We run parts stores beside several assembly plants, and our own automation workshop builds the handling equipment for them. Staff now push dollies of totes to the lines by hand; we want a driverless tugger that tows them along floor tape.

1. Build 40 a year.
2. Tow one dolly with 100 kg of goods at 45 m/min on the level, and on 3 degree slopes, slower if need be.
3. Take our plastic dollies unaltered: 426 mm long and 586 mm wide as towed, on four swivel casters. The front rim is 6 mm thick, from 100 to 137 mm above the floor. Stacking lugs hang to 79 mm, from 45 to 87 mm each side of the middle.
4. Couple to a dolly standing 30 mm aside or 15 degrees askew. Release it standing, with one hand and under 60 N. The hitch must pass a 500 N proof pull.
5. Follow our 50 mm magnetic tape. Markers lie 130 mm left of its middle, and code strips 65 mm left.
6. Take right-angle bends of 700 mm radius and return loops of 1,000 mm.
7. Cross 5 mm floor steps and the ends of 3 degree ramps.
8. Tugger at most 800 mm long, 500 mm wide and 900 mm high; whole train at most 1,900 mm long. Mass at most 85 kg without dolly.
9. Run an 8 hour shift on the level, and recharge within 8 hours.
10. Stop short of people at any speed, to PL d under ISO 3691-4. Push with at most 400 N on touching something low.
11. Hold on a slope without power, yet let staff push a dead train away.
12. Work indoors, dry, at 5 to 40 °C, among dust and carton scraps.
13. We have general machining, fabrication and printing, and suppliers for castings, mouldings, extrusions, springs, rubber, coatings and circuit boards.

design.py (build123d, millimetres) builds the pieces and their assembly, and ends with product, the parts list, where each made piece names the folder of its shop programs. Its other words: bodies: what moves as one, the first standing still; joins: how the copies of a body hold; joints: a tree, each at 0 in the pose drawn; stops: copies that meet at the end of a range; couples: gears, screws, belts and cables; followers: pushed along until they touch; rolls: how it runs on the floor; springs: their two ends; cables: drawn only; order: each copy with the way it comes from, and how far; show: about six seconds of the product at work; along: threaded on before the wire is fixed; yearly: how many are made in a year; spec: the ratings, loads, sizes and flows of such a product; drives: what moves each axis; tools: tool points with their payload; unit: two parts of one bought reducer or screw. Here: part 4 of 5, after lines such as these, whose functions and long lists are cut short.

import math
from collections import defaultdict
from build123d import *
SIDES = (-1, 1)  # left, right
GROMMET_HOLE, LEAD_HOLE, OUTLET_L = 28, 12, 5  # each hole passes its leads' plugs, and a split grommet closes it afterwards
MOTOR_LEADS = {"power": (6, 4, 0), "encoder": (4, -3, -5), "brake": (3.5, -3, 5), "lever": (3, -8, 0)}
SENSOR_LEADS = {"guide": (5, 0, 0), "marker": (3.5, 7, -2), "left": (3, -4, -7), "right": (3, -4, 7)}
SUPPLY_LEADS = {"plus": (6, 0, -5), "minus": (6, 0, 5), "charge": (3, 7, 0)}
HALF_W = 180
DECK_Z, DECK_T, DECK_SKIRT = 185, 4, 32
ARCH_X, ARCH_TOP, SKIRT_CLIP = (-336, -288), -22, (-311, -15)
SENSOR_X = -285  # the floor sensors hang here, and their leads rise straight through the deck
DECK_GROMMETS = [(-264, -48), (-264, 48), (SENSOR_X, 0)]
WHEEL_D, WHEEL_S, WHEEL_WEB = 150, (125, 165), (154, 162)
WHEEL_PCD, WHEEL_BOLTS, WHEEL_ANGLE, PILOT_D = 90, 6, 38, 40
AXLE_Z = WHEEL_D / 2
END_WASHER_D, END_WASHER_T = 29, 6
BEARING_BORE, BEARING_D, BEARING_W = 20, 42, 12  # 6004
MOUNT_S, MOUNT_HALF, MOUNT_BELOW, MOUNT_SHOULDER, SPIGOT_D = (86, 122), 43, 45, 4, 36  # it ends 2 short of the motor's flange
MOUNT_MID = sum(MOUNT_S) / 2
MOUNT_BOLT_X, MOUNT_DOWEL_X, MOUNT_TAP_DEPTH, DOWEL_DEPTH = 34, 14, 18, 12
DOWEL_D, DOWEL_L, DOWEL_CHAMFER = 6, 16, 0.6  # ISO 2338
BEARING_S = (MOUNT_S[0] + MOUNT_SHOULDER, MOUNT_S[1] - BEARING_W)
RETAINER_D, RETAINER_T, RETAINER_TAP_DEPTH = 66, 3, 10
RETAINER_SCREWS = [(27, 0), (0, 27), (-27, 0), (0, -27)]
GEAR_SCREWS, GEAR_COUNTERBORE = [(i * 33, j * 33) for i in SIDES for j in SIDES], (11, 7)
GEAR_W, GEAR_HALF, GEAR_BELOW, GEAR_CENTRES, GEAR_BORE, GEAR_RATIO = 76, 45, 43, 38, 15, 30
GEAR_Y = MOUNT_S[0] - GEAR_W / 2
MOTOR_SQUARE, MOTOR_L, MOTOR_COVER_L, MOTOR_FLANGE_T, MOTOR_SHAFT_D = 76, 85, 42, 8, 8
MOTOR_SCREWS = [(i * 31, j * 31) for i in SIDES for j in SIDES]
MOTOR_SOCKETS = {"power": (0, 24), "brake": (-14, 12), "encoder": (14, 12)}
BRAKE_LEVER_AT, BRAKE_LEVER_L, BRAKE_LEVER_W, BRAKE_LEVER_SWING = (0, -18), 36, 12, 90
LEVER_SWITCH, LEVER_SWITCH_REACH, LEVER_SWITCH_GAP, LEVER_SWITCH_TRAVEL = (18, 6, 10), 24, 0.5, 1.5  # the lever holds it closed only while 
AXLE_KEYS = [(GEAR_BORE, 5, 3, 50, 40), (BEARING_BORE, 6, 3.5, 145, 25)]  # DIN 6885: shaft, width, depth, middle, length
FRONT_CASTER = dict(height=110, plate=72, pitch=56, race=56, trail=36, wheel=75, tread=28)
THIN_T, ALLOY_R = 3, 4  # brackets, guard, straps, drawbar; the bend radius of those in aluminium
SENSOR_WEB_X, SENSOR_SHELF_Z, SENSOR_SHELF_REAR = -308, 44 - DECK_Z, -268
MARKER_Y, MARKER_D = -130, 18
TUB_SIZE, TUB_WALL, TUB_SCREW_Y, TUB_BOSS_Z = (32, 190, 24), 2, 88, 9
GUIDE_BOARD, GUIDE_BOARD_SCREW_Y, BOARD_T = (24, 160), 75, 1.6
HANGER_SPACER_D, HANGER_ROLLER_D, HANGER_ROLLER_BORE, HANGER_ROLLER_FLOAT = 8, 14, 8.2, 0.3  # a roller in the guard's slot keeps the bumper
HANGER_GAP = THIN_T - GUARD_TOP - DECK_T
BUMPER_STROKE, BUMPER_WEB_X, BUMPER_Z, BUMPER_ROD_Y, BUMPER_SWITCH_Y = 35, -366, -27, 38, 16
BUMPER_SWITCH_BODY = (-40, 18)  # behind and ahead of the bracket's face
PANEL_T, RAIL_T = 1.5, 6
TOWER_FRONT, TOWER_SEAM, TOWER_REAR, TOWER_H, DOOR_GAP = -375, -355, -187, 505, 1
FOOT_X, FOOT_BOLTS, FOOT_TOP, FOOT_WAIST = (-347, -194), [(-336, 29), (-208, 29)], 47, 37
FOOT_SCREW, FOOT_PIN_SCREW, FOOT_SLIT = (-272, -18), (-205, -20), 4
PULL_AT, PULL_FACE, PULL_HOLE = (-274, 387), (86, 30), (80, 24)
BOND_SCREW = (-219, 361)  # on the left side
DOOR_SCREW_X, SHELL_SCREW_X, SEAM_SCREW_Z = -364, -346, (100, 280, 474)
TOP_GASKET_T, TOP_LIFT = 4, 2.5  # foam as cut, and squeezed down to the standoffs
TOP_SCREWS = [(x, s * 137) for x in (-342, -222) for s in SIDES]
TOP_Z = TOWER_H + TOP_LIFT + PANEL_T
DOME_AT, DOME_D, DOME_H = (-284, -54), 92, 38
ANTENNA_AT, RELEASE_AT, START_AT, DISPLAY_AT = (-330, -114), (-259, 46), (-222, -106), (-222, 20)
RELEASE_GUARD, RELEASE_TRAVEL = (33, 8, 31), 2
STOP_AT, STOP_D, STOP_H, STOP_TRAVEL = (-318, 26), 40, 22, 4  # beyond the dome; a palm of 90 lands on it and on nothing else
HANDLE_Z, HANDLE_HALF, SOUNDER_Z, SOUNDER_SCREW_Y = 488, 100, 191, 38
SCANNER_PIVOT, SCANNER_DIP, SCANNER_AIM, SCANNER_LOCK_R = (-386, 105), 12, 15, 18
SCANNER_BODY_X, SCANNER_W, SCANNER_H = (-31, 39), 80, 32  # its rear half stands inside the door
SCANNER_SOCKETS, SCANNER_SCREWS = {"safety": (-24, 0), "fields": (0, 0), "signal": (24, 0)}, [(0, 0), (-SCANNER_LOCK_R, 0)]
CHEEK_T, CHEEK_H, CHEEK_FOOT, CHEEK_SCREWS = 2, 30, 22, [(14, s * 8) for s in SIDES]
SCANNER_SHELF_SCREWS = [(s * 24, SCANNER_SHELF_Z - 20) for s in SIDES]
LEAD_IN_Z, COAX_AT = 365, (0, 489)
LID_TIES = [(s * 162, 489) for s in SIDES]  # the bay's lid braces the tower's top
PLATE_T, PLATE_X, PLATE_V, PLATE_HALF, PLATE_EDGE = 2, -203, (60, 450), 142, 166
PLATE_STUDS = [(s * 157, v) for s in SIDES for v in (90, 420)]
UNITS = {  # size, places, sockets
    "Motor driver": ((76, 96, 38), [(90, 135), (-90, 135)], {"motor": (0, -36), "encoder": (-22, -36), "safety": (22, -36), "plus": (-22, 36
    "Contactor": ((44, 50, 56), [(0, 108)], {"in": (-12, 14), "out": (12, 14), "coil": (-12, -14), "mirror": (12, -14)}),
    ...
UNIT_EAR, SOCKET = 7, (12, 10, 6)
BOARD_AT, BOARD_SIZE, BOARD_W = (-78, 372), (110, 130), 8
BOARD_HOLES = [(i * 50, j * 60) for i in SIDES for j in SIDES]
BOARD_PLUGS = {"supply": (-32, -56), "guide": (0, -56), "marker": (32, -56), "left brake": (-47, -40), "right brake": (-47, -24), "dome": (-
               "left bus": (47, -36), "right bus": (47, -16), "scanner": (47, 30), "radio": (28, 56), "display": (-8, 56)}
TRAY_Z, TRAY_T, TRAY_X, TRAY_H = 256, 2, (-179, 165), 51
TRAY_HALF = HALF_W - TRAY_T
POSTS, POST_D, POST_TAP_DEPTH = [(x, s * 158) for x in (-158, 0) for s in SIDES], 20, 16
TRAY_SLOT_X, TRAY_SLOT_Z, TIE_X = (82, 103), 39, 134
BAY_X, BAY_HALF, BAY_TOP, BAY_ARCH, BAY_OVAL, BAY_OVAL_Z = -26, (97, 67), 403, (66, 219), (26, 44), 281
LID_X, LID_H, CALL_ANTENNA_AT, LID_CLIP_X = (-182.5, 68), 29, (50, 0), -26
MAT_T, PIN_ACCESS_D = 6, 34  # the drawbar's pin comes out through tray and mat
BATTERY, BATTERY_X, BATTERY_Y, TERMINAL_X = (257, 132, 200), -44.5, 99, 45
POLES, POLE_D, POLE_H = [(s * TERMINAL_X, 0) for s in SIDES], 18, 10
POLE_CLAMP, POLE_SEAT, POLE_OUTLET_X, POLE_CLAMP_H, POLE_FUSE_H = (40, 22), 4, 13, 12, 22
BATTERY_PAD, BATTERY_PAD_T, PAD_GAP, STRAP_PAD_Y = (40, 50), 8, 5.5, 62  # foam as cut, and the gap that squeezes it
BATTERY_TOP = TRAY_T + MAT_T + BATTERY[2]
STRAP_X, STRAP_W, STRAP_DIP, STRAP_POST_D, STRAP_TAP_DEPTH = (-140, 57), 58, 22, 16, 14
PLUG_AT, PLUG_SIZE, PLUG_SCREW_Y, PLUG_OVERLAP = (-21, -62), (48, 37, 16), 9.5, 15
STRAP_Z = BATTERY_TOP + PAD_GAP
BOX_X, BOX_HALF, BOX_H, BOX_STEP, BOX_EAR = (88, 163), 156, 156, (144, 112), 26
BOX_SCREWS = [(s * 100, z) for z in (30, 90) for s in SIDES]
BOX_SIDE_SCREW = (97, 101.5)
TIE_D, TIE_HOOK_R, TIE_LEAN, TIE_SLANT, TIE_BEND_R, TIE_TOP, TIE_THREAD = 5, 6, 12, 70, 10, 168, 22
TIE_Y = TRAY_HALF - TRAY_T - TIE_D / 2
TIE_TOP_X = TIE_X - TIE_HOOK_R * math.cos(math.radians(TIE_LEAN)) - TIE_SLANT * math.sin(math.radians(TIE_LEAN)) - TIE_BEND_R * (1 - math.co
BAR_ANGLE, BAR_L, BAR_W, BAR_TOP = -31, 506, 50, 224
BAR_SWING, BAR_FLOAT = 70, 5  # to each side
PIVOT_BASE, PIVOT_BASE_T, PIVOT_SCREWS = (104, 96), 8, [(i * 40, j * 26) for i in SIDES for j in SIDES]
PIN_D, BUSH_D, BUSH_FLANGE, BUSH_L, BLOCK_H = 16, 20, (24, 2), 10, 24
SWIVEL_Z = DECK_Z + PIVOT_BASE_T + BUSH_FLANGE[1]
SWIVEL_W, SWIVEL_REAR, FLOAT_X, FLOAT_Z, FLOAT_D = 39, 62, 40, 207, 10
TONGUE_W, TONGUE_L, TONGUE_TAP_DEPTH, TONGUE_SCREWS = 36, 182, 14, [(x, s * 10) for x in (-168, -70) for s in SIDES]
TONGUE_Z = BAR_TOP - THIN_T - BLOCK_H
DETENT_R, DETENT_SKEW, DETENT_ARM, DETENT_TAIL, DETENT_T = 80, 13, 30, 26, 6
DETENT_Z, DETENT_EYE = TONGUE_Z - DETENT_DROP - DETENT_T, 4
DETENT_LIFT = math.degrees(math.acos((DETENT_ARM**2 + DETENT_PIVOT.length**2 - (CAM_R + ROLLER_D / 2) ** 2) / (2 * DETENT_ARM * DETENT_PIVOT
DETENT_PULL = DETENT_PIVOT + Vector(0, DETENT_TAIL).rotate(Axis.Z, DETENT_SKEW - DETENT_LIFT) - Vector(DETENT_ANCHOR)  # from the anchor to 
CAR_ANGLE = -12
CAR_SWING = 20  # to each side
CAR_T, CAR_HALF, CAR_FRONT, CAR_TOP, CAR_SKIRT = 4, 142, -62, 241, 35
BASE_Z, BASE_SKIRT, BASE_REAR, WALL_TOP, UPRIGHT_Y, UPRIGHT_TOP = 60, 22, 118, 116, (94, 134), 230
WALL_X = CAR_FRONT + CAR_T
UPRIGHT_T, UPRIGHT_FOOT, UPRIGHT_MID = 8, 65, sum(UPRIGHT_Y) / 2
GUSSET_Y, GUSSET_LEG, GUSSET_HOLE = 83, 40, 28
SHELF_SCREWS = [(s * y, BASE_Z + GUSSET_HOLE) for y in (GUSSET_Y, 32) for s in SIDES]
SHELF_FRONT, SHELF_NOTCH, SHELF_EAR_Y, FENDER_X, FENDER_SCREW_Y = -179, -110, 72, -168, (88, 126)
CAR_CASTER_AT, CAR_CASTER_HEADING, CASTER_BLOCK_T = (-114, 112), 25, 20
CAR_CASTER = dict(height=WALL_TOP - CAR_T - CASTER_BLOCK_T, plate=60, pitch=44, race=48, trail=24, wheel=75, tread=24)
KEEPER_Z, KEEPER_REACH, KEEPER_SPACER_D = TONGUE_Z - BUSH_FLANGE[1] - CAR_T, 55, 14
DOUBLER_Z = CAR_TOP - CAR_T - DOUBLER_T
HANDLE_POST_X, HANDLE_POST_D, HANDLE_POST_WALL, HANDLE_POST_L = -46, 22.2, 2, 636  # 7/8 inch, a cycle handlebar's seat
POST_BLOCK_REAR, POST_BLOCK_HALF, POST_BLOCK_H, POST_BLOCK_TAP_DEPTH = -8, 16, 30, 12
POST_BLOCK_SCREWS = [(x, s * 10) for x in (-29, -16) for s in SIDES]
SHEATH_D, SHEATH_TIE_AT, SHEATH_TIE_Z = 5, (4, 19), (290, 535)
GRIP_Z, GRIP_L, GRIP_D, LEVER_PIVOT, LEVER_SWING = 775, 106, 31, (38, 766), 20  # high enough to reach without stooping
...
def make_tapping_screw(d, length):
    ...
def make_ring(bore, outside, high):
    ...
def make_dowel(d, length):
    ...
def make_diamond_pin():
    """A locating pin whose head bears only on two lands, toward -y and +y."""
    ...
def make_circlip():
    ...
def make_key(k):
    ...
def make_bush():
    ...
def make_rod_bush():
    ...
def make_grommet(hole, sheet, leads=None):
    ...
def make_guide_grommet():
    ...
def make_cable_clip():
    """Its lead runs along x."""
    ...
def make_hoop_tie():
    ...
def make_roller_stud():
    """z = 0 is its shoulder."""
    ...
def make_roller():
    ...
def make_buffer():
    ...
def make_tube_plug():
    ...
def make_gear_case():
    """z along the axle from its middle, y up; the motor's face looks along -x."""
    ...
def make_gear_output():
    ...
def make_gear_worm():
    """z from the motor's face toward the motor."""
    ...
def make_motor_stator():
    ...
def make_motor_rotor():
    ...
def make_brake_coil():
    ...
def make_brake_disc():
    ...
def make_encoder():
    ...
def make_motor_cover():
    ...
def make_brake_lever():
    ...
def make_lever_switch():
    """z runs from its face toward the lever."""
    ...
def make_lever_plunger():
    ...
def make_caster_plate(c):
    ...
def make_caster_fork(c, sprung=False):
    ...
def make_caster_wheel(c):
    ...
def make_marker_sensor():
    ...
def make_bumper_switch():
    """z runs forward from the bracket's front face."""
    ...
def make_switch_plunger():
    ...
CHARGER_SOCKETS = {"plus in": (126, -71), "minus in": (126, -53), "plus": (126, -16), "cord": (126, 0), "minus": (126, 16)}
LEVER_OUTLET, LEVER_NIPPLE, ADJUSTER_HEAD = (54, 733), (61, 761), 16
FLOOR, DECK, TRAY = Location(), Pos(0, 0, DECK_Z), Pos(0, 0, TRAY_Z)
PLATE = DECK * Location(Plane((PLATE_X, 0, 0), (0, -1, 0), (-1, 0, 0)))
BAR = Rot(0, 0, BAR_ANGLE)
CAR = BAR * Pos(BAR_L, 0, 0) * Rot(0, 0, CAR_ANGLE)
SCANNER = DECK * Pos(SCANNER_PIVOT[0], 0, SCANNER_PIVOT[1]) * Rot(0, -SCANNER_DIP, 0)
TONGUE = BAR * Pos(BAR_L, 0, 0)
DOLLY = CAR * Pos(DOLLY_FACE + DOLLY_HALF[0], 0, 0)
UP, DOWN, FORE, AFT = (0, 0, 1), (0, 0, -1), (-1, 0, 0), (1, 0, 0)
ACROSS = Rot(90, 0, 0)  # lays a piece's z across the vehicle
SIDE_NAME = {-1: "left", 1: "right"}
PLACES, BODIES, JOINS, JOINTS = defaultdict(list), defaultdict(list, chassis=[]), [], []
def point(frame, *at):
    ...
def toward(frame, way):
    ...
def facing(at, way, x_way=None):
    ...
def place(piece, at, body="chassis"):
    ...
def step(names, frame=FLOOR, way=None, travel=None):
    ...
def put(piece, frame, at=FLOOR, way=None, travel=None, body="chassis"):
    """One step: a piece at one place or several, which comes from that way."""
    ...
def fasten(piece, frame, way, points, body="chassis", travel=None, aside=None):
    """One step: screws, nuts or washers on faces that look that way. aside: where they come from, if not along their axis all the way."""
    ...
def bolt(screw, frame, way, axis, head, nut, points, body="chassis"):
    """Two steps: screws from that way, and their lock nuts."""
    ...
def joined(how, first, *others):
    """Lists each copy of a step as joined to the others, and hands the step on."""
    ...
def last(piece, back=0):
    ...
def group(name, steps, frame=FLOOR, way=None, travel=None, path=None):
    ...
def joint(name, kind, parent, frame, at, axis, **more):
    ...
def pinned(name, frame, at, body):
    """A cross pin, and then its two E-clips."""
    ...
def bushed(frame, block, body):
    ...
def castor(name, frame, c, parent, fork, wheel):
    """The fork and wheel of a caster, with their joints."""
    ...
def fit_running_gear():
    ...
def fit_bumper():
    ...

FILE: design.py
def fit_detent():
    bar, lever, roller = "drawbar float", "detent lever", "detent roller"
    at = TONGUE * Pos(*DETENT_POSTS[0], DETENT_Z) * Rot(0, 0, DETENT_SKEW - DETENT_LIFT)
    stud, end = at * Pos(0, -DETENT_ARM, DETENT_T), TONGUE_Z - DETENT_POST_L
    steps = [fasten("Detent post", TONGUE, DOWN, on("z", TONGUE_Z, DETENT_POSTS), bar)]
    steps += group("detent lever", [put("Detent lever", at, body=lever), step([place("Roller stud", stud, lever), place("Roller", stud, roller)], at, UP, 20),
                                    fasten("Lock nut M5", stud, DOWN, [(0, 0, -DETENT_T)], lever)], TONGUE, DOWN, 25)
    joint(lever, "hinge", bar, at, (0, 0, 0), UP, range=[0, round(DETENT_LIFT, 1)], after={"carriage swing": -CAR_ANGLE})
    joint(roller, "hinge", lever, stud, (0, 0, 0), UP)
    steps += [put("Detent spring", TONGUE, facing(DETENT_LOOPS[0], DETENT_PULL), DOWN, 25, bar)]
    return steps + [fasten("Heavy washer M6", TONGUE, DOWN, on("z", end, DETENT_POSTS), bar), fasten("Button screw M6x35", TONGUE, DOWN, on("z", end - 3, DETENT_POSTS), bar)]


def fit_drawbar():
    block, tongue = BAR * Pos(0, 0, SWIVEL_Z), TONGUE * Pos(0, 0, TONGUE_Z)
    steps = [put("Pivot base", DECK, FLOOR, UP, 20), *bolt("Countersunk screw M6x20", DECK, UP, "z", PIVOT_BASE_T, -DECK_T, PIVOT_SCREWS)]
    steps += [fasten("Rubber buffer", DECK, UP, on("z", 0, BUFFERS), travel=25), fasten("Lock nut M6", DECK, DOWN, on("z", -DECK_T, BUFFERS))]
    steps += group("drawbar", [
        put("Swivel block", block, body="drawbar swing"), *bushed(block, "Swivel block-1", "drawbar swing"),
        *[fasten("Nylon washer M10", BAR, (0, s, 0), [(FLOAT_X, s * SWIVEL_W / 2, FLOAT_Z)], "drawbar swing") for s in SIDES],
        put("Drawbar", BAR, Pos(0, 0, BAR_TOP), UP, 40, "drawbar float"), *pinned("Float pin", BAR, (FLOAT_X, 0, FLOAT_Z), "drawbar swing"),
        *group("tongue", [put("Drawbar tongue", tongue, body="drawbar float"), *bushed(tongue, "Drawbar tongue-1", "drawbar float"), *fit_detent()], BAR, DOWN, 40),
        fasten("Button screw M6x12", tongue, UP, on("z", BLOCK_H + THIN_T, TONGUE_SCREWS), "drawbar float")], BAR, UP, 80)
    joint("drawbar swing", "hinge", "chassis", BAR, (0, 0, SWIVEL_Z), UP, range=[-BAR_SWING - BAR_ANGLE, BAR_SWING - BAR_ANGLE])
    joint("drawbar float", "hinge", "drawbar swing", BAR, (FLOAT_X, 0, FLOAT_Z), (0, 1, 0), range=[-BAR_FLOAT, BAR_FLOAT])  # the carriage follows the floor, and drops only where that falls away
    return steps + [put("Pivot pin", DECK, FLOOR, UP, 80), fasten("Washer M10", DECK, DOWN, [(0, 0, -DECK_T)], travel=30), fasten("Lock nut M10", DECK, DOWN, [(0, 0, -DECK_T - 2)], travel=30)]


def motor_frame(s):
    return facing((-GEAR_HALF, s * GEAR_Y, AXLE_Z + GEAR_CENTRES), FORE, (0, -1, 0))


def lever_switch_frame(s):
    x, y = BRAKE_LEVER_AT
    return motor_frame(s) * facing((x - s * LEVER_SWITCH_REACH, y + BRAKE_LEVER_W / 2 + LEVER_SWITCH_GAP, MOTOR_L + MOTOR_COVER_L + LEVER_SWITCH[1] / 2), (0, -1, 0), (1, 0, 0))

def fit_drive(s):
    wheel, rotor, release, contact = [f"{SIDE_NAME[s]} {name}" for name in ("wheel", "rotor", "brake lever", "lever switch")]
    out, motor = Pos(0, 0, AXLE_Z) * Rot(0, 0, 90 + 90 * s) * ACROSS, motor_frame(s)
    turning, between = out * Rot(0, 0, WHEEL_ANGLE), Pos(0, 0, BEARING_S[0] + BEARING_W)
    lever = motor * Pos(*BRAKE_LEVER_AT, MOTOR_L + MOTOR_COVER_L) * Rot(0, 0, 90 + 90 * s)
    keys = [Pos(d / 2 - depth, 0, middle) for d, _, depth, middle, _ in AXLE_KEYS]
    front_pin, rear_pin = [Pos(x, y, -DECK_T - DOWEL_DEPTH) for x, y in sorted(MOUNT_DOWELS) if y * s > 0]

    def bearing(at):
        rings = [place("Bearing outer ring", out * Pos(0, 0, at)), place("Bearing inner ring", out * Pos(0, 0, at), wheel)]
        return step(rings, out, UP, 45)

    steps = group(f"{SIDE_NAME[s]} drive", [
        put("Motor mount", out), bearing(BEARING_S[0]), put("Bearing spacer", out, between, UP, 30), put("Inner spacer", out, between, UP, 30, wheel), bearing(BEARING_S[1]),
        put("Bearing retainer", out, Pos(0, 0, MOUNT_S[1]), UP, 10), fasten("Button screw M4x10", out, UP, on("z", MOUNT_S[1] + RETAINER_T, RETAINER_SCREWS)),
        joined("press", put("Axle", turning, FLOOR, UP, 125, wheel), last("Bearing inner ring"), last("Bearing inner ring", 1)),
        put("Circlip", turning, Pos(0, 0, BEARING_S[0] - 1.2), body=wheel) | {"in_place": "opened"}, put("Gear key", turning, keys[0], AFT, 60, wheel),
        *group(f"{SIDE_NAME[s]} gearmotor", [
            step([place("Gear case", Pos(0, s * GEAR_Y, AXLE_Z) * ACROSS), place("Gear output", turning * Pos(0, 0, GEAR_Y), wheel), place("Gear worm", motor, rotor)]),
            step([*[place(p, motor) for p in ("Motor stator", "Brake coil", "Encoder", "Motor cover")], *[place(p, motor, rotor) for p in ("Motor rotor", "Brake disc")], place("Brake lever", lever, release),
                  place("Lever switch", lever_switch_frame(s)), place("Lever plunger", lever_switch_frame(s), contact)], motor, UP, 35),
            fasten("Cap screw M5x16", motor, UP, on("z", MOTOR_FLANGE_T, MOTOR_SCREWS))], out, DOWN, 85),
        fasten("Cap screw M6x40", out, UP, on("z", MOUNT_S[1] - GEAR_COUNTERBORE[1], GEAR_SCREWS)),
        # The dowel places the drive under the deck. The diamond pin only sets its toe, and is pressed in with its lands along the axle, within 5 degrees.
        joined("press", put("Dowel", DECK, front_pin, UP, 20), last("Motor mount")),
        joined("press", put("Diamond pin", DECK, rear_pin, UP, 20), last("Motor mount"))], FLOOR, DOWN, 60)
    joint(wheel, "hinge", "chassis", FLOOR, (0, s * MOUNT_MID, AXLE_Z), (0, -1, 0))
    joint(rotor, "hinge", "chassis", motor, (0, 0, 0), UP)
    joint(release, "hinge", "chassis", lever, (0, 0, 0), (0, 0, s), range=[0, BRAKE_LEVER_SWING], holds_by=[last("Brake lever"), last("Motor cover")])
    joint(contact, "slide", "chassis", lever_switch_frame(s), (0, 0, 0), UP, range=[0, LEVER_SWITCH_TRAVEL], after={release: BRAKE_LEVER_SWING})
    return steps + [
        fasten("Hex bolt M8x20", DECK, UP, on("z", 0, [p for p in MOUNT_BOLTS if p[1] * s > 0])), put("Hub key", turning, keys[1], AFT, 20, wheel), put("Wheel hub", turning, FLOOR, UP, 60, wheel),
        fasten("End washer", turning, UP, [(0, 0, WHEEL_S[1])], wheel), fasten("Countersunk screw M6x20", turning, UP, [(0, 0, WHEEL_S[1] + END_WASHER_T)], wheel),
        step([place("Wheel core", turning, wheel), place("Tyre", turning, wheel)], out, UP, 65), fasten("Button screw M6x16", turning, UP, on("z", WHEEL_WEB[1], WHEEL_HOLES), wheel)]


def fit_tower():
    t, wall = PANEL_T, TOWER_REAR - PANEL_T
    steps = group("tower", [
        put("Tower shell", DECK), joined("press", put("Standoff M4x4", DECK, [Pos(*p, TOWER_H - t) for p in TOP_SCREWS], DOWN, 15), "Tower shell-1"),
        joined("press", put("Standoff M5x6", DECK, [facing(p, AFT) for p in on("x", wall, LID_TIES)], FORE, 15), "Tower shell-1"),
        joined("press", put("Stud M5x12", DECK, [facing(p, FORE) for p in on("x", TOWER_REAR, PLATE_STUDS)], AFT, 20), "Tower shell-1"),
        put("Wall grommet", DECK, facing((TOWER_REAR, 0, LEAD_IN_Z), AFT, UP), AFT, 20), fasten("Coax grommet", DECK, AFT, [(TOWER_REAR, *COAX_AT)]),
        *[one for s in SIDES for one in (put("Door rail", DECK, Pos(0, s * (HALF_W - t - RAIL_T / 2) - RAIL_T / 2, 0), FORE, 40), fasten("Button screw M4x8", DECK, (0, s, 0), [(SHELL_SCREW_X, s * HALF_W, z) for z in SEAM_SCREW_Z]))]], DECK, UP, 80)
    for s in SIDES:
        out, face, inside, skirt = (0, s, 0), s * (HALF_W + THIN_T), (0, -s, 0), s * (HALF_W - DECK_T)
        steps += [put("Foot strip", DECK, Pos(0, s * (HALF_W + THIN_T / 2) - THIN_T / 2, 0), out, 40),
                  *bolt("Black screw M6x16", DECK, out, "y", face, skirt, [FOOT_SCREW]), *bolt("Button screw M5x16", DECK, out, "y", face, skirt, [FOOT_PIN_SCREW]),
                  fasten("Washer M8", DECK, out, on("y", face, FOOT_BOLTS)), fasten("Hex bolt M8x16", DECK, out, on("y", face + s * 1.6, FOOT_BOLTS)), fasten("Lock nut M8", DECK, inside, on("y", s * (HALF_W - t), FOOT_BOLTS))]
    board, back = PLATE * Pos(*BOARD_AT, BOARD_W), PLATE_X - wall + PLATE_T
    steps += group("electronics", [
        put("Electronics plate", PLATE), joined("press", put("Standoff M3x10", PLATE, [Pos(*p, -PLATE_T) for p in shifted(BOARD_HOLES, *BOARD_AT)], DOWN, 20), "Electronics plate-1"),
        joined("press", fasten("Clinch nut M4", PLATE, DOWN, on("z", -PLATE_T, UNIT_SCREWS)), "Electronics plate-1"),
        put("Wall grommet", PLATE, Pos(0, LEAD_IN_Z, 0) * Rot(0, 0, 90), UP, 20), put("Controller board", board, FLOOR, UP, 20), fasten("Button screw M3x6", board, UP, on("z", BOARD_T, BOARD_HOLES)),
        *[put(name, PLATE, [Pos(*p) for p in places], UP, 80) for name, (_, places, _) in UNITS.items()], fasten("Button screw M4x8", PLATE, UP, on("z", 3, UNIT_SCREWS))], DECK, FORE, 300)
    steps += [fasten("Lock nut M5", PLATE, UP, on("z", back, PLATE_STUDS)), *bolt("Button screw M4x8", DECK, (0, -1, 0), "y", -HALF_W, t - HALF_W, [BOND_SCREW])]
    steps += [joined("snap", put("Side pull", DECK, facing((PULL_AT[0], s * HALF_W, PULL_AT[1]), (0, s, 0), AFT), (0, s, 0), 20), "Tower shell-1") for s in SIDES]
    top = DECK * Pos(0, 0, TOP_Z)

    def button(name, switch, head, at, travel):
        joint(name, "slide", "chassis", top, (*at, 0), DOWN, range=[0, travel], holds_by=[f"{head}-1", f"{switch}-1"])
        return step([place(switch, top * Pos(*at)), place(head, top * Pos(*at), name)], top, UP, 90)

    steps += [put("Top gasket", DECK, Pos(0, 0, TOWER_H + (TOP_LIFT - TOP_GASKET_T) / 2), UP, 10)] + group("top panel", [
        put("Top panel", top, Pos(0, 0, -t)), put("Dome light", top, Pos(*DOME_AT), UP, 20),
        put("Status display", top, Pos(*DISPLAY_AT), UP, 45), fasten("Lock nut M4", top, DOWN, on("z", -t, PANEL_STUDS)),
        put("Antenna", top, Pos(*ANTENNA_AT), UP, 55), fasten("Antenna nut", top, DOWN, [(*ANTENNA_AT, -t)]),
        button("stop button", "Stop switch", "Stop mushroom", STOP_AT, STOP_TRAVEL), fasten("Panel nut M22", top, DOWN, [(*STOP_AT, -t)], travel=50),
        button("release button", "Release switch", "Release button", RELEASE_AT, RELEASE_TRAVEL),
        put("Start button", top, Pos(*START_AT), UP, 75), fasten("Panel nut M16", top, DOWN, on("z", -t, [START_AT, RELEASE_AT]), travel=45)], DECK, UP, 60)
    steps += [fasten("Button screw M4x6", top, UP, on("z", 0, TOP_SCREWS))]
    inner, cheeks = TOWER_FRONT + t, [Pos(SCANNER_PIVOT[0], s * SCANNER_W / 2, SCANNER_PIVOT[1]) * Rot(90 - 90 * s, 0, 0) for s in SIDES]
    door = group("door", [
        put("Tower door", DECK, facing((TOWER_FRONT, 0, TOWER_H), AFT, DOWN)), joined("press", fasten("Clinch nut M4", DECK, AFT, on("x", inner, SCANNER_SHELF_SCREWS + CHEEK_NUTS)), "Tower door-1"),
        put("Door handle", DECK, facing((TOWER_FRONT, 0, HANDLE_Z), FORE, UP), FORE, 20), put("Sounder", DECK, facing((TOWER_FRONT, 0, SOUNDER_Z), FORE, UP), FORE, 20),
        fasten("Button screw M4x10", DECK, AFT, [(inner, s * y, z) for y, z in ((HANDLE_HALF, HANDLE_Z), (SOUNDER_SCREW_Y, SOUNDER_Z)) for s in SIDES]),
        put("Scanner shelf", DECK, FLOOR, FORE, 20), fasten("Button screw M4x8", DECK, FORE, on("x", TOWER_FRONT - THIN_T, SCANNER_SHELF_SCREWS)),
        put("Scanner cheek", DECK, cheeks, FORE, 20), fasten("Button screw M4x8", DECK, FORE, on("x", TOWER_FRONT - CHEEK_T, CHEEK_NUTS)),
        put("Obstacle sensor", SCANNER, FLOOR, AFT, 80), *[fasten("Black screw M4x8", SCANNER, (0, s, 0), on("y", s * (SCANNER_W / 2 + CHEEK_T), SCANNER_SCREWS)) for s in SIDES]], DECK, path=[(-0.5, 0, 10), (-170, 0, 0)])
    door[-1]["turn"] = {"at": point(DECK, TOWER_FRONT, 0, 1), "axis": [0, -1, 0], "angle": 4}  # it is tipped out from under the top panel, and lifted off
    return steps + door + [fasten("Button screw M4x8", DECK, (0, s, 0), [(DOOR_SCREW_X, s * HALF_W, z) for z in SEAM_SCREW_Z]) for s in SIDES]


def fit_bay():
    t, posts, pad_z = TRAY_T, [(x, 0) for x in STRAP_X], TRAY_T + MAT_T + BATTERY_PAD[0] / 2
    sunk = (BATTERY_PAD_T - PAD_GAP) / 2
    sides = [Pos(BAY_X, s * HALF_W, 0) * Rot(0, 0, 90 + 90 * s) for s in SIDES]
    steps = group("tray", [
        put("Battery tray", TRAY), *[joined("weld", put("Bay side", TRAY, at, (0, s, 0), 40), "Battery tray-1") for s, at in zip(SIDES, sides)],  # three spot welds in each leg, not the whole lap
        *[joined("press", fasten("Clinch nut M5", TRAY, DOWN, on("z", BAY_TOP - t, [p for p in LID_SCREWS if p[1] * s > 0])), f"Bay side-{k + 1}") for k, s in enumerate(SIDES)],
        {"put": [place("Battery mat", TRAY * Pos(0, 0, t))], "path": [[0, 0, 60], [360, 0, 0]]},
        put("Strap post", TRAY, [Pos(*p, t) for p in posts], UP, 420), fasten("Button screw M6x12", TRAY, DOWN, on("z", 0, posts))], TRAY, UP, 600)
    steps += [fasten("Button screw M8x16", TRAY, UP, on("z", t, POSTS), travel=250)]
    steps += [joined("glue", put("Battery pad", TRAY, [facing((TRAY_X[0] + t - sunk, s * BATTERY_Y, pad_z), AFT, UP) for s in SIDES], AFT, 20), "Battery tray-1")]  # self-adhesive
    switch, lid = TRAY * facing((BAY_X, -HALF_W, BAY_OVAL_Z), (0, -1, 0), AFT), TRAY * Pos(0, 0, BAY_TOP)
    steps += [step([place("Main switch", switch), place("Switch rocker", switch)], switch, UP, 40)]
    JOINS.append(["Main switch-1", "Bay side-1", "snap"])
    steps += [{"put": [place("Battery", TRAY * Pos(BATTERY_X, s * BATTERY_Y, t + MAT_T))], "path": [[0, 0, 46], [360, 0, 0]]} for s in SIDES]
    for name, x in zip(("front strap", "rear strap"), STRAP_X):
        at = TRAY * Pos(x, 0, STRAP_Z)
        strap = [put("Battery strap", at)]
        if name == "rear strap":
            fixed = at * Pos(*PLUG_AT, THIN_T)
            halves = [place("Battery socket", fixed), place("Battery plug", fixed * Pos(PLUG_SIZE[0] - PLUG_OVERLAP, 0, PLUG_SIZE[2]) * Rot(0, 180, 0), "battery plug")]
            joint("battery plug", "slide", "chassis", fixed, (PLUG_SIZE[0] / 2, 0, PLUG_SIZE[2] / 2), AFT, range=[0, PLUG_OVERLAP], comes_out=True, holds_by=halves)
            strap += [step(halves, at, UP, 30), *bolt("Countersunk screw M4x16", at, DOWN, "z", 0, THIN_T + 7, PLUG_SCREWS)]
        strap += [joined("glue", put("Battery pad", at, [facing((0, s * STRAP_PAD_Y, sunk), DOWN, (0, 1, 0)) for s in SIDES], DOWN, 25), last("Battery strap"))]
        steps += group(name, strap, TRAY, path=[(0, 0, 30), (220 - x, 0, 0)])
    steps += [fasten("Cap screw M6x12", TRAY, UP, on("z", STRAP_Z + 2 * THIN_T - STRAP_DIP, posts))]
    plus, *others = poles = both(shifted(POLES[::-1], BATTERY_X, BATTERY_Y))
    steps += [put(piece, TRAY, [Pos(*p, BATTERY_TOP + POLE_H) for p in points], UP, 20) for piece, points in (("Pole fuse", [plus]), ("Pole clamp", others))]
    steps += [fasten("Button screw M6x12", TRAY, UP, on("z", BATTERY_TOP + POLE_H + POLE_SEAT, poles), travel=35)]
    for s in SIDES:
        inward, hook = (0, -s, 0), [(TIE_X, TRAY_SLOT_Z)]
        steps += [put("Tie rod", TRAY, Pos(TIE_X, s * TIE_Y, TRAY_SLOT_Z), UP, 200), fasten("Button screw M6x20", TRAY, (0, s, 0), on("y", s * TRAY_HALF, hook)),
                  fasten("Heavy washer M6", TRAY, inward, on("y", s * (TIE_Y - TIE_D / 2), hook)), fasten("Lock nut M6", TRAY, inward, on("y", s * (TIE_Y - TIE_D / 2 - 3), hook))]
    steps += group("rear box", [put("Rear box", TRAY), put("Charger", TRAY, FLOOR, FORE, 90), fasten("Button screw M4x8", TRAY, AFT, on("x", BOX_X[1], BOX_SCREWS[2:])),
                                *[fasten("Button screw M4x8", TRAY, (0, s, 0), on("y", s * BOX_HALF, [BOX_SIDE_SCREW])) for s in SIDES],
                                joined("glue", put("Battery pad", TRAY, [facing((BOX_X[0] + sunk, s * BATTERY_Y, pad_z), FORE, UP) for s in SIDES], FORE, 20), "Charger-1")], TRAY, UP, 60)
    steps += [fasten("Button screw M4x12", TRAY, AFT, on("x", TRAY_X[1], BOX_SCREWS[:2])), fasten("Lock nut M5", TRAY, UP, on("z", BOX_H, both([(TIE_TOP_X, TIE_Y)])))]
    steps += group("lid", [put("Bay lid", lid), fasten("Coax grommet", DECK, FORE, [(LID_X[0], *COAX_AT)]), fasten("Call antenna", lid, DOWN, [(*CALL_ANTENNA_AT, 0)]), fasten("Antenna nut", lid, UP, [(*CALL_ANTENNA_AT, PANEL_T)]),
                           joined("glue", put("Cable clip", lid, Pos(LID_CLIP_X, 0, PANEL_T), UP, 15), "Bay lid-1")], lid, UP, 130)
    return steps + [fasten("Button screw M5x8", lid, UP, on("z", PANEL_T, LID_SCREWS)), fasten("Button screw M5x8", DECK, AFT, on("x", LID_X[0] + PANEL_T, LID_TIES))]


def fit_tail_beam(car):
    beam, arm, web, roof, stop = "tail beam", "guide arm", ARM_WEB_Z + THIN_T, BEAM_TOP - THIN_T, BEAM_TOP - BEAM_SPACER[1]
    steps = [put("Tail beam", CAR, body=beam), put("Side guide", CAR, FLOOR, UP, 20, beam), fasten("Button screw M6x20", CAR, DOWN, on("z", roof, GUIDE_SCREWS), beam),
             *bolt("Button screw M6x12", CAR, UP, "z", BEAM_TOP, roof, ARM_SPRINGS, beam),  # their nuts seat the springs
             *[fasten("Nylon washer M10", CAR, (0, s, 0), [(x, s * BEAM_HALF, ARM_Z) for x in (BEAM_PIVOT_X, ARM_PIVOT_X)], beam) for s in SIDES]]
    steps += group("arm", [put("Guide arm", CAR, body=arm), *bolt("Button screw M6x12", CAR, DOWN, "z", ARM_WEB_Z, web, ARM_SPRINGS, arm), put("Arm spring", CAR, [Pos(*p, web) for p in ARM_SPRINGS], UP, 40, arm)], CAR, DOWN, 60)
    axle, clips = pinned("Guide axle", CAR, (ARM_AXLE_X, 0, ARM_Z), arm)
    steps += [*pinned("Arm pin", CAR, (ARM_PIVOT_X, 0, ARM_Z), beam), axle]
    for s in SIDES:
        out, name, at = (0, s, 0), f"{SIDE_NAME[s]} guide wheel", (ARM_AXLE_X, s * GUIDE_WHEEL_Y, ARM_Z)
        steps += [fasten("Nylon washer M10", CAR, out, [(ARM_AXLE_X, s * ARM_HALF, ARM_Z)], arm, 45), step([place(p, CAR * Pos(*at) * ACROSS, name) for p in ("Guide wheel", "Guide tyre")], CAR, out, 45),
                  fasten("Nylon washer M10", CAR, out, [(ARM_AXLE_X, s * (GUIDE_WHEEL_Y + GUIDE_WHEEL[1] / 2 + 0.1), ARM_Z)], arm)]
        joint(name, "hinge", arm, CAR, at, (0, 1, 0))
    joint(beam, "hinge", car, CAR, (BEAM_PIVOT_X, 0, ARM_Z), (0, 1, 0), range=BEAM_RANGE)
    joint(arm, "hinge", beam, CAR, (ARM_PIVOT_X, 0, ARM_Z), (0, 1, 0), range=[-ARM_SWING, ARM_SWING])
    return [fasten("Cap screw M6x40", CAR, UP, [(HOOK_SPRING_X, 0, BRACKET_FLOOR)], car), fasten("Beam stop", CAR, DOWN, [(HOOK_SPRING_X, 0, BASE_Z - CAR_T)], car, 45),
            *group("tail beam", steps + [clips], CAR, DOWN, 70), *pinned("Arm pin", CAR, (BEAM_PIVOT_X, 0, ARM_Z), car),
            *[fasten(piece, CAR, DOWN, [(HOOK_SPRING_X, 0, z)], car, 45) for piece, z in (("Beam spacer", BEAM_TOP), ("Heavy washer M6", stop), ("Lock nut M6", stop - 3))]]


def fit_hook(car):
    (x, z), hook = HOOK_PIVOT, "hook"
    steps = [put("Hook spring", CAR, Pos(HOOK_SPRING_X, 0, BRACKET_FLOOR), UP, 40, car)]  # it stands over a screw's head at each end
    steps += group("hook", [put("Hook", CAR, ACROSS, body=hook), fasten("Cap screw M6x10", CAR, DOWN, [(HOOK_SPRING_X, 0, HOOK_SPRING_Z)], hook),
                            put("Wire nipple", CAR * ACROSS, Pos(*NIPPLE_AT), UP, 35, "wire nipple")], CAR, UP, 80)
    steps += [put("Hook spacer", CAR, [facing((x, s * (HOOK_W / 2 + 0.25), z), (0, s, 0)) for s in SIDES], UP, 40, car), *pinned("Hook pin", CAR, (x, 0, z), car)]
    steps += group("seat", [put("Dolly seat", CAR, body=car), put("Seat pad", CAR, [facing((SEAT_X + SEAT_T, s * PAD_Y, PAD_Z), AFT, (0, 1, 0)) for s in SIDES], AFT, 20, car),
                            fasten("Countersunk screw M5x16", CAR, AFT, on("x", DOLLY_FACE, SEAT_PAD_SCREWS), car)], CAR, UP, 60)
    joint(hook, "hinge", car, CAR, (x, 0, z), (0, 1, 0), range=[0, HOOK_SWING])
    joint("wire nipple", "hinge", hook, CAR * ACROSS, (*NIPPLE_AT, 0), UP, slack=True)
    return steps + [fasten("Cap screw M6x10", CAR, FORE, [(SEAT_X - THIN_T, s * SEAT_SCREW_Y, PAD_Z) for s in SIDES], car)]

def fit_carriage():
    t, car, under = CAR_T, "carriage swing", BASE_Z - CAR_T

    def bolted(screw, way, axis, head, nut, points, body=car):
        return bolt(screw, CAR, way, axis, head, nut, points, body)

    fenders, gusset_feet = both([(FENDER_X, y) for y in FENDER_SCREW_Y]), both([(WALL_X + t + GUSSET_HOLE, GUSSET_Y)])
    steps = [put("Carriage base", CAR, body=car), put("Gusset", CAR, [Pos(WALL_X + t, s * GUSSET_Y, BASE_Z) for s in SIDES], UP, 80, car), *bolted("Cap screw M6x16", UP, "z", BASE_Z + 4, under, gusset_feet)]
    steps += [put("Upright", CAR, [Pos(WALL_X + t, s * UPRIGHT_MID, 0) for s in SIDES], AFT, 60, car), fasten("Button screw M6x12", CAR, FORE, on("x", WALL_X, UPRIGHT_SCREWS[2]), car)]
    steps += [fasten("Sheath grommet", CAR, AFT, [(WALL_X + t, 0, SHEATH_Z)], car)] + group("shelf", [
        put("Caster shelf", CAR, body=car), put("Shelf fender", CAR, [Pos(FENDER_X, s * sum(FENDER_SCREW_Y) / 2, WALL_TOP - 2 * t) for s in SIDES], DOWN, 40, car), *bolted("Hex bolt M6x16", UP, "z", WALL_TOP, WALL_TOP - 2 * t, fenders)], CAR, FORE, 40)
    steps += bolted("Cap screw M6x20", AFT, "x", WALL_X + t + 4, CAR_FRONT, SHELF_SCREWS[:2]) + bolted("Cap screw M6x16", AFT, "x", WALL_X + t, CAR_FRONT, SHELF_SCREWS[2:])
    steps += [fasten("Button screw M6x16", CAR, FORE, on("x", CAR_FRONT, UPRIGHT_SCREWS[1]), car)]
    for s in SIDES:
        at, c = CAR * Pos(CAR_CASTER_AT[0], s * CAR_CASTER_AT[1], 0), CAR_CASTER
        steps += [put("Caster block", at, Pos(0, 0, c["height"]), DOWN, 90, car),
                  step([place("Carriage caster plate", at, car), *castor(f"{SIDE_NAME[s]} carriage caster", at * Rot(0, 0, CAR_CASTER_HEADING), c, car, "Carriage caster fork", "Carriage caster wheel")], at, DOWN, 90),
                  *[fasten("Lock nut M6", at, DOWN, on("z", c["height"] - 3, square(c["pitch"])[k::2]), car, 1, (0, 60 * j, 0)) for k, j in enumerate(SIDES)],
                  fasten("Button screw M6x35", at, UP, on("z", WALL_TOP, square(c["pitch"])), car)]
    steps += [put("Black gusset", CAR, [Pos(WALL_X, s * UPRIGHT_MID, WALL_TOP) * Rot(0, 0, 180) for s in SIDES], UP, 50, car),
              fasten("Black screw M6x10", CAR, UP, on("z", WALL_TOP + 4, SHELF_GUSSET_SCREWS), car, 45), fasten("Black screw M6x16", CAR, FORE, on("x", WALL_X - 4, UPRIGHT_SCREWS[3]), car)]
    steps += [put("Cable stop", CAR, Pos(CABLE_STOP_X, 0, BASE_Z), UP, 80, car), fasten("Button screw M5x12", CAR, DOWN, [(CABLE_STOP_X, 0, under)], car)]
    adjuster = CAR * facing((CABLE_STOP_X, 0, CABLE_Z), FORE)
    steps += group("adjuster", [put("Cable adjuster", adjuster, body=car), put("Thin nut M6", adjuster, Pos(0, 0, CABLE_STOP_D / 2), DOWN, 30, car)], CAR, FORE, 24)
    steps += [put("Beam fork", CAR, FLOOR, DOWN, 40, car), *bolted("Countersunk screw M5x16", UP, "z", BASE_Z, under - THIN_T, BEAM_FORK_SCREWS)]
    steps += [put("Hook bracket", CAR, FLOOR, UP, 40, car), *bolted("Cap screw M6x16", UP, "z", BRACKET_FLOOR, under, BRACKET_SCREWS), *fit_tail_beam(car), *fit_hook(car)]
    post = CAR * Pos(HANDLE_POST_X, 0, 0)
    steps += group("carriage top", [
        put("Carriage top", CAR, body=car), put("Top doubler", CAR, Pos(0, 0, DOUBLER_Z), DOWN, 40, car), put("Post block", CAR, Pos(0, 0, CAR_TOP), UP, 20, car),
        fasten("Button screw M6x20", CAR, DOWN, on("z", DOUBLER_Z, POST_BLOCK_SCREWS), car),
        joined("glue", put("Handle post", post, Pos(0, 0, CAR_TOP), UP, 40, car), "Post block-1"),  # retaining compound fills the tube's tolerance
        fasten("Button screw M6x40", CAR, FORE, [(CAR_FRONT, 0, CAR_TOP + POST_BLOCK_H / 2)], car), step([place("Lever bracket", post, car), place("Lever", post, "lever")], post, UP, 160),
        joined("press", put("Grip", post, FLOOR, UP, 115, car), "Handle post-1"),  # the rubber is stretched on
        joined("tie", put("Cable tie", post, [Pos(0, 0, z) for z in SHEATH_TIE_Z], body=car), "Handle post-1") | {"in_place": "tied"}], CAR, UP, 40)
    JOINS.append(["Lever bracket-1", "Handle post-1", "clamp"])
    steps += [fasten("Washer M6", CAR, FORE, on("x", CAR_FRONT, UPRIGHT_SCREWS[0]), car), fasten("Button screw M6x16", CAR, FORE, on("x", CAR_FRONT - 1.6, UPRIGHT_SCREWS[0]), car),
              put("Gusset", CAR, [Pos(TOP_GUSSET_X, s * UPRIGHT_MID, DOUBLER_Z) * Rot(180, 0, 0) for s in SIDES], DOWN, 50, car),
              fasten("Cap screw M6x10", CAR, DOWN, on("z", DOUBLER_Z - 4, TOP_GUSSET_SCREWS), car, 45), fasten("Cap screw M6x10", CAR, AFT, on("x", TOP_GUSSET_X + 4, [(s * UPRIGHT_MID, DOUBLER_Z - GUSSET_HOLE) for s in SIDES]), car)]
    joint(car, "hinge", "drawbar float", CAR, (0, 0, TONGUE_Z), UP, range=[-CAR_SWING - CAR_ANGLE, CAR_SWING - CAR_ANGLE], holds_by=["Roller-1", "Keeper plate-1"])
    joint("lever", "hinge", car, post, (LEVER_PIVOT[0], 0, LEVER_PIVOT[1]), (0, -1, 0), range=[0, LEVER_SWING])
    keeper = KEEPER_Z + t
    return [put("Carriage pin", CAR, Pos(0, 0, keeper), UP, 40, car), *group("carriage", steps, CAR, path=[(0, 0, 10), (260, 0, 0)]), fasten("Button screw M8x20", CAR, UP, [(0, 0, CAR_TOP)], car),
            put("Keeper spacer", CAR, [Pos(*p, keeper) for p in KEEPER_SCREWS], DOWN, 60, car), put("Keeper plate", CAR, Pos(0, 0, KEEPER_Z), AFT, 110, car), fasten("Button screw M8x12", CAR, DOWN, [(0, 0, KEEPER_Z)], car),
            *bolted("Cap screw M6x60", UP, "z", CAR_TOP, KEEPER_Z, KEEPER_SCREWS)]


def fit_dolly():
    parts = [place("Dolly", DOLLY, "dolly")]
    joint("dolly", "slide", "carriage swing", DOLLY, (0, 0, DOLLY_Z[0]), AFT, range=[0, DOLLY_OUT], comes_out=True, after={"lever": LEVER_SWING})  # it has no track: once unhooked it rolls away on its casters
    for k, (x, y, heading) in enumerate(DOLLY_CASTERS):
        parts += castor(f"dolly caster {k + 1}", DOLLY * Pos(x, y, 0) * Rot(0, 0, heading), DOLLY_CASTER, "dolly", "Dolly fork", "Dolly wheel")
    tote = [place("Tote", DOLLY * Pos(0, 0, TOTE_Z), "dolly"), *[place("Tote lid", DOLLY * Pos(0, 0, TOTE_Z + TOTE_H - TOTE_LID_T) * Rot(0, 0, turn), "dolly") for turn in (0, 180)]]
    JOINS.append(["Tote-1", "Dolly-1", "rests"])
    return [step(parts, DOLLY, UP, 700), step(tote, DOLLY, UP, 700)]


ORDER = [*fit_running_gear(), *fit_bumper(), *fit_drawbar(), *fit_drive(-1), *fit_drive(1), *fit_tower(), *fit_bay(), *fit_carriage(), *fit_dolly()]

# ---------------------------------------------------------------- Harness


def lead(d, colour, corners, body="chassis"):
    """A cable along straight runs, with each corner rounded."""
    corners = [Vector(*c) for c in corners]
    runs = [b - a for a, b in zip(corners, corners[1:])]
    through = [(corners[0], runs[0])]
    for k, (a, b) in enumerate(zip(runs, runs[1:])):
        reach = min(7 * d * math.tan(math.radians(a.get_angle(b)) / 2), a.length / (2.05 if k else 1.1), b.length / (2.05 if k < len(runs) - 2 else 1.1))
        through += [(corners[k + 1] - a.normalized() * reach, a), (corners[k + 1] + b.normalized() * reach, b)]
    through.append((corners[-1], runs[-1]))
    return {"d": d, "finish": f"{colour} rubber", "through": [[body, [round(v, 2) for v in p], [round(v, 4) for v in way.normalized()]] for p, way in through]}


def socket(unit, name, k=0):
    """Where a lead plugs in, as (u, v, w) on the electronics plate."""
    if unit == "Controller board":
        return BOARD_AT[0] + BOARD_PLUGS[name][0], BOARD_AT[1] + BOARD_PLUGS[name][1], BOARD_W + BOARD_T
    size, places, sockets = UNITS[unit]
    return places[k][0] + sockets[name][0], places[k][1] + sockets[name][1], size[2] + SOCKET[2]


def plugged(at, w):
    """The last two corners of a lead that comes in at that distance from the plate."""
    return [point(PLATE, at[0], at[1], w), point(PLATE, *at)]


def jumper(d, colour, a, b, w):
    return lead(d, colour, plugged(a, w)[::-1] + plugged(b, w))


def rising(d, colour, start, target, w):
    """A lead that has come up through the deck, and goes on to its socket."""
    x, y, _ = start[-1]
    return lead(d, colour, start + [(x, y, DECK_Z + 22), (PLATE_X - w, y, DECK_Z + 62), *plugged(target, w)] if abs(PLATE_X - w - x) > 2 else start + plugged(target, w))


def make_harness():
    def board(name):
        return socket("Controller board", name)

    def relay(name):
        return socket("Safety relay", name)

    def terminal(name):
        return socket("Terminal block", name)

    def charger(name, z):
        return [(*CHARGER_SOCKETS[name], TRAY_Z + BOX_H + 5), (*CHARGER_SOCKETS[name], z)]

    pole_z, front, rear, entry = TRAY_Z + BATTERY_TOP + POLE_H, BATTERY_X - TERMINAL_X, BATTERY_X + TERMINAL_X, DECK_Z + LEAD_IN_Z
    clamp_z, fuse_z, link, main = pole_z + POLE_CLAMP_H, pole_z + POLE_FUSE_H, front + POLE_OUTLET_X, rear - POLE_OUTLET_X
    switch_y, switch_z, top, lane = 30 - HALF_W, TRAY_Z + BAY_OVAL_Z, DECK_Z + TOP_Z, TRAY_Z + BATTERY_TOP + 6
    (d, _, plus_y), (_, _, minus_y), (cord_d, cord_z, _) = SUPPLY_LEADS.values()
    (_, plus_in), (_, minus_in), (_, plus_out), _, (_, minus_out) = CHARGER_SOCKETS.values()
    socket_x, plug_z = STRAP_X[1] + PLUG_AT[0] - PLUG_SIZE[0] / 2, TRAY_Z + STRAP_Z + THIN_T + PLUG_SIZE[2] / 2
    leads = [
        lead(d, "black", [(link, -BATTERY_Y, clamp_z), (link, -BATTERY_Y, clamp_z + 22), (link, BATTERY_Y, clamp_z + 22), (link, BATTERY_Y, clamp_z)]),
        lead(d, "red", [(main, -BATTERY_Y, fuse_z), (main, -BATTERY_Y, fuse_z + 22), (BATTERY_X, plus_in, fuse_z + 22), (BATTERY_X, plus_in, plug_z), (socket_x, plus_in, plug_z)]),
        lead(d, "black", [(main, BATTERY_Y, clamp_z), (main, BATTERY_Y, clamp_z + 26), (BAY_X, 0, clamp_z + 26), (BAY_X, minus_in, plug_z), (socket_x, minus_in, plug_z)]),
        lead(d, "red", [*charger("plus", lane), (rear, plus_out, lane), (rear, plus_out, switch_z - 6), (BAY_X + 4, switch_y, switch_z - 10)]),
        lead(d, "black", [(BAY_X, switch_y, switch_z + 10), (BAY_X, plus_y, switch_z + 14), (-140, plus_y, entry + 6), (-180, plus_y, entry), (PLATE_X - 96, plus_y, entry), *plugged(socket("Fuse holder", "in"), 96)]),
        lead(d, "black", [*charger("minus", lane), (rear + 10, minus_out, lane), (BAY_X, minus_out, switch_z + 10), (-140, minus_y, entry + 6), (-180, minus_y, entry), (PLATE_X - 70, minus_y, entry), *plugged(terminal("minus"), 70)]),
        lead(cord_d, "grey", [*charger("cord", lane), (rear + 10, 0, lane), (BAY_X, 0, entry + 2 * cord_z), (-140, 0, entry + 2 * cord_z), (-180, 0, entry + cord_z), (PLATE_X - 100, 0, entry + cord_z), *plugged(relay("charge"), 100)]),
        jumper(5, "red", socket("Fuse holder", "out"), terminal("plus"), 60), jumper(5, "red", terminal("feed"), socket("Contactor", "in"), 84),
        jumper(3, "grey", terminal("board"), board("supply"), 52), jumper(3, "grey", terminal("relay"), relay("supply"), 90),
        jumper(3, "red", socket("Contactor", "in"), socket("Precharge relay", "in"), 72), jumper(3, "red", socket("Precharge relay", "out"), socket("Contactor", "out"), 72),
        jumper(3, "grey", relay("precharge"), socket("Precharge relay", "coil"), 98), jumper(3, "grey", relay("mirror"), socket("Contactor", "mirror"), 110),
        jumper(3, "grey", relay("coil"), socket("Contactor", "coil"), 104), jumper(3.5, "grey", relay("board"), board("safety"), 108), jumper(3.5, "grey", socket("Radio", "board"), board("radio"), 46)]
    for name, colour in (("plus in", "red"), ("minus in", "black")):
        leads.append(lead(d, colour, [*charger(name, plug_z), (socket_x + 2 * PLUG_SIZE[0] - PLUG_OVERLAP, CHARGER_SOCKETS[name][1], plug_z)]))
        leads[-1]["through"][-1][0] = "battery plug"
    for k, s in enumerate(SIDES):
        side, (hole_x, hole_y) = SIDE_NAME[s], DECK_GROMMETS[k]
        for name, colour, target, w in (("power", "black", socket("Motor driver", "motor", k), 84), ("encoder", "grey", socket("Motor driver", "encoder", k), 74), ("brake", "grey", board(f"{side} brake"), 114 + 6 * k)):
            (d, dx, dy), start = MOTOR_LEADS[name], point(motor_frame(s), *MOTOR_SOCKETS[name], MOTOR_L + MOTOR_COVER_L + 6)
            leads.append(rising(d, colour, [start, (hole_x + dx, hole_y + dy, start[2])], target, w))
        (d, dx, dy), start = MOTOR_LEADS["lever"], point(lever_switch_frame(s), 0, LEVER_SWITCH[1] / 2, 2 - LEVER_SWITCH[2])
        (x, y, z), high = start, DECK_Z - DECK_SKIRT - 12
        leads.append(rising(d, "black", [start, (x - 14, y, z), (x - 14, y, high), (hole_x + dx, y, high), (hole_x + dx, hole_y + dy, high)], relay(f"{side} lever"), 103 - 10 * k))
        leads += [jumper(4, "grey", relay(f"{side} driver"), socket("Motor driver", "safety", k), 92 + 8 * k), jumper(5, "red", socket("Contactor", "out"), socket("Motor driver", "plus", k), 82 + 6 * k),
                  jumper(5, "black", terminal(side), socket("Motor driver", "minus", k), 64), jumper(3.5, "grey", socket("Motor driver", "bus", k), board(f"{side} bus"), 94 + 5 * k)]
        (d, dx, dy), y, z = SENSOR_LEADS[side], s * BUMPER_SWITCH_Y, DECK_Z + BUMPER_Z
        leads.append(rising(d, "black", [(BUMPER_WEB_X - BUMPER_SWITCH_BODY[0] + 6, y, z), (SENSOR_WEB_X + 1, y, z), (SENSOR_X + dx, dy, z)], relay(f"{side} bumper"), 124 + 4 * k))
    sensor_z, (d, dx, dy), (bond_x, bond_z), (stud_y, stud_z) = DECK_Z + SENSOR_SHELF_Z, SENSOR_LEADS["marker"], BOND_SCREW, PLATE_STUDS[1]
    clip_x, clip_y, clip_z, low = SKIRT_CLIP[0], -HALF_W - 3, DECK_Z + SKIRT_CLIP[1], DECK_Z - DECK_SKIRT - 6
    slack = [(SENSOR_X, MARKER_Y, low - 18), (clip_x + 20, clip_y, low - 18), (clip_x + 20, clip_y, clip_z), (clip_x - 12, clip_y, clip_z), (clip_x - 12, clip_y + 2.4, low), (SENSOR_X + dx, MARKER_Y, low)]
    leads += [
        rising(SENSOR_LEADS["guide"][0], "black", [(SENSOR_X, 0, sensor_z - TUB_SIZE[2] + TUB_BOSS_Z + BOARD_T)], board("guide"), 132),
        rising(d, "black", [(SENSOR_X, MARKER_Y, sensor_z + 58), *slack, (SENSOR_X + dx, dy, low)], board("marker"), 109),
        lead(2.5, "green", [point(DECK, *p) for p in ((bond_x, 8 - HALF_W, bond_z), (bond_x, stud_y, bond_z), (bond_x, stud_y, stud_z), (TOWER_REAR - 12, stud_y, stud_z))])]
    for (x, y), z, d, target, w in ((DOME_AT, top - OUTLET_L, 3.5, board("dome"), 76), (DISPLAY_AT, top - OUTLET_L, 3.5, board("display"), 34), (STOP_AT, top - 42, 3.5, relay("stop"), 96), (START_AT, top - 30, 3, relay("start"), 116),
                                    (RELEASE_AT, top - 30, 3, relay("release"), 112), (ANTENNA_AT, top - 11, 2.8, socket("Radio", "antenna"), 60)):
        leads.append(lead(d, "black", [(x, y, z), (x, y, min(z - 16, top - 30)), *plugged(target, w)]))
    scanner = {name: point(SCANNER, SCANNER_BODY_X[1] + OUTLET_L, *at) for name, at in SCANNER_SOCKETS.items()}
    for (x, y, z), target, w in ((point(DECK, TOWER_FRONT + OUTLET_L, 0, SOUNDER_Z), board("sounder"), 140), (scanner["safety"], relay("scanner"), 114), (scanner["fields"], relay("fields"), 119), (scanner["signal"], board("scanner"), 118)):
        leads.append(lead(4, "black", [(x, y, z), (PLATE_X - w, y, z), *plugged(target, w)]))
    (x, y), floor, z = CALL_ANTENNA_AT, TRAY_Z + BAY_TOP, DECK_Z + COAX_AT[1]
    leads.append(lead(1.8, "white", [(x, y, floor + 11), (x, y, floor + 20), (x - 18, y, floor + 20), (x - 40, y, floor + PANEL_T + 3), (-140, y, floor + PANEL_T + 3), (-170, y, z), (PLATE_X - 46, y, z), *plugged(socket("Radio", "call"), 46)]))
    tie = (HANDLE_POST_X + SHEATH_TIE_AT[0], SHEATH_TIE_AT[1])
    sheath = [(HANDLE_POST_X + LEVER_OUTLET[0], 0, LEVER_OUTLET[1]), (*tie, SHEATH_TIE_Z[1] + 17), (*tie, SHEATH_TIE_Z[0] - 34), (2, 52, 258), (4, 48, 205), (52, 6, 196), (56, -22, 132), (-62, -60, 172), (-138, -56, 162), (-158, -4, 112), (-130, 0, SHEATH_Z), (-50, 0, SHEATH_Z), (CABLE_STOP_X - 58, 0, CABLE_Z)]
    leads.append(lead(SHEATH_D, "black", [point(CAR, *p) for p in sheath], "carriage swing"))
    wire = [["lever", point(CAR, HANDLE_POST_X + LEVER_NIPPLE[0], 0, LEVER_NIPPLE[1]), leads[-1]["through"][0][2]], *leads[-1]["through"],
            ["carriage swing", point(CAR, CABLE_STOP_X + CABLE_STOP_D / 2 + 4, 0, CABLE_Z), toward(CAR, AFT)], ["wire nipple", point(CAR, NIPPLE_AT[0], 0, CABLE_Z), toward(CAR, AFT)],
            ["hook", point(CAR, NIPPLE_AT[0] + NIPPLE_D / 2 + 2, 0, CABLE_Z), toward(CAR, AFT)]]
    return leads + [{"d": WIRE_D, "finish": "steel", "through": wire}]


def copies(piece, shape):
    return [at * shape for at in PLACES[piece]]


if __name__ == "__main__":
    assembly = Compound(children=[
        *copies("Deck", make_deck()),  # Deck
        *copies("Tray post", make_tray_post()),  # Tray post
        *copies("Motor grommet", make_grommet(GROMMET_HOLE, DECK_T, MOTOR_LEADS)),  # Motor grommet
        *copies("Sensor grommet", make_grommet(GROMMET_HOLE, DECK_T, SENSOR_LEADS)),  # Sensor grommet
        *copies("Hatch gasket", make_hatch_gasket()),  # Hatch gasket
        *copies("Hatch", make_hatch()),  # Hatch
        *copies("Bumper bracket", make_bumper_bracket()),  # Bumper bracket
        *copies("Rod bush", make_rod_bush()),  # Rod bush
        *copies("Caster stool", make_caster_stool()),  # Caster stool
        *copies("Front caster plate", make_caster_plate(FRONT_CASTER)),  # Front caster plate
        *copies("Front caster fork", make_caster_fork(FRONT_CASTER, sprung=True)),  # Front caster fork
        *copies("Front caster wheel", make_caster_wheel(FRONT_CASTER)),  # Front caster wheel
        *copies("Sensor housing", make_sensor_housing()),  # Sensor housing
        *copies("Guide board", make_guide_board()),  # Guide board
        *copies("Tapping screw", make_tapping_screw(2.9, 9.5)),  # Tapping screw
        *copies("Sensor bracket", make_sensor_bracket()),  # Sensor bracket
        *copies("Lead grommet", make_grommet(LEAD_HOLE, THIN_T)),  # Lead grommet
        *copies("Guide grommet", make_guide_grommet()),  # Guide grommet
        *copies("Cable clip", make_cable_clip()),  # Cable clip
        *copies("Marker sensor", make_marker_sensor()),  # Marker sensor
        *copies("Bumper switch", make_bumper_switch()),  # Bumper switch
        *copies("Switch plunger", make_switch_plunger()),  # Switch plunger
        *copies("Hoop guide", make_hoop_guide()),  # Hoop guide
        *copies("Bumper hoop", make_bumper_hoop()),  # Bumper hoop
        *copies("Guard boss", make_guard_boss()),  # Guard boss
        *copies("Tube plug", make_tube_plug()),  # Tube plug
        *copies("Hoop tie", make_hoop_tie()),  # Hoop tie
        *copies("Front guard", make_front_guard()),  # Front guard
        *copies("Bumper rod", make_bumper_rod()),  # Bumper rod
        *copies("Bumper spring", make_bumper_spring()),  # Bumper spring
        *copies("Hanger spacer", make_ring(4.3, HANGER_SPACER_D, HANGER_GAP)),  # Hanger spacer
        *copies("Hanger roller", make_hanger_roller()),  # Hanger roller
        *copies("Bumper slider", make_bumper_slider()),  # Bumper slider
        *copies("Pivot base", make_pivot_base()),  # Pivot base
        *copies("Rubber buffer", make_buffer()),  # Rubber buffer
        *copies("Swivel block", make_swivel_block()),  # Swivel block
        *copies("Flanged bush", make_bush()),  # Flanged bush
        *copies("Drawbar", make_drawbar()),  # Drawbar
        *copies("Float pin", make_float_pin()),  # Float pin
        *copies("Drawbar tongue", make_drawbar_tongue()),  # Drawbar tongue
        *copies("Detent post", make_detent_post()),  # Detent post
        *copies("Detent lever", make_detent_lever()),  # Detent lever
        *copies("Roller stud", make_roller_stud()),  # Roller stud
        *copies("Roller", make_roller()),  # Roller
        *copies("Detent spring", make_detent_spring()),  # Detent spring
        *copies("Pivot pin", make_pivot_pin()),  # Pivot pin
        *copies("Motor mount", make_motor_mount()),  # Motor mount
        *copies("Bearing outer ring", make_ring(27.6, BEARING_D, BEARING_W)),  # Bearing outer ring
        *copies("Bearing inner ring", make_ring(BEARING_BORE, 27, BEARING_W)),  # Bearing inner ring
        *copies("Bearing spacer", make_bearing_spacer()),  # Bearing spacer
        *copies("Inner spacer", make_inner_spacer()),  # Inner spacer
        *copies("Bearing retainer", make_bearing_retainer()),  # Bearing retainer
        *copies("Axle", make_axle()),  # Axle
        *copies("Circlip", make_circlip()),  # Circlip
        *copies("Gear key", make_key(0)),  # Gear key
        *copies("Gear case", make_gear_case()),  # Gear case
        *copies("Gear output", make_gear_output()),  # Gear output
        *copies("Gear worm", make_gear_worm()),  # Gear worm
        *copies("Motor stator", make_motor_stator()),  # Motor stator
        *copies("Brake coil", make_brake_coil()),  # Brake coil
        *copies("Encoder", make_encoder()),  # Encoder
        *copies("Motor cover", make_motor_cover()),  # Motor cover
        *copies("Motor rotor", make_motor_rotor()),  # Motor rotor
        *copies("Brake disc", make_brake_disc()),  # Brake disc
        *copies("Brake lever", make_brake_lever()),  # Brake lever
        *copies("Lever switch", make_lever_switch()),  # Lever switch
        *copies("Lever plunger", make_lever_plunger()),  # Lever plunger
        *copies("Dowel", make_dowel(DOWEL_D, DOWEL_L)),  # Dowel
        *copies("Diamond pin", make_diamond_pin()),  # Diamond pin
        *copies("Hub key", make_key(1)),  # Hub key
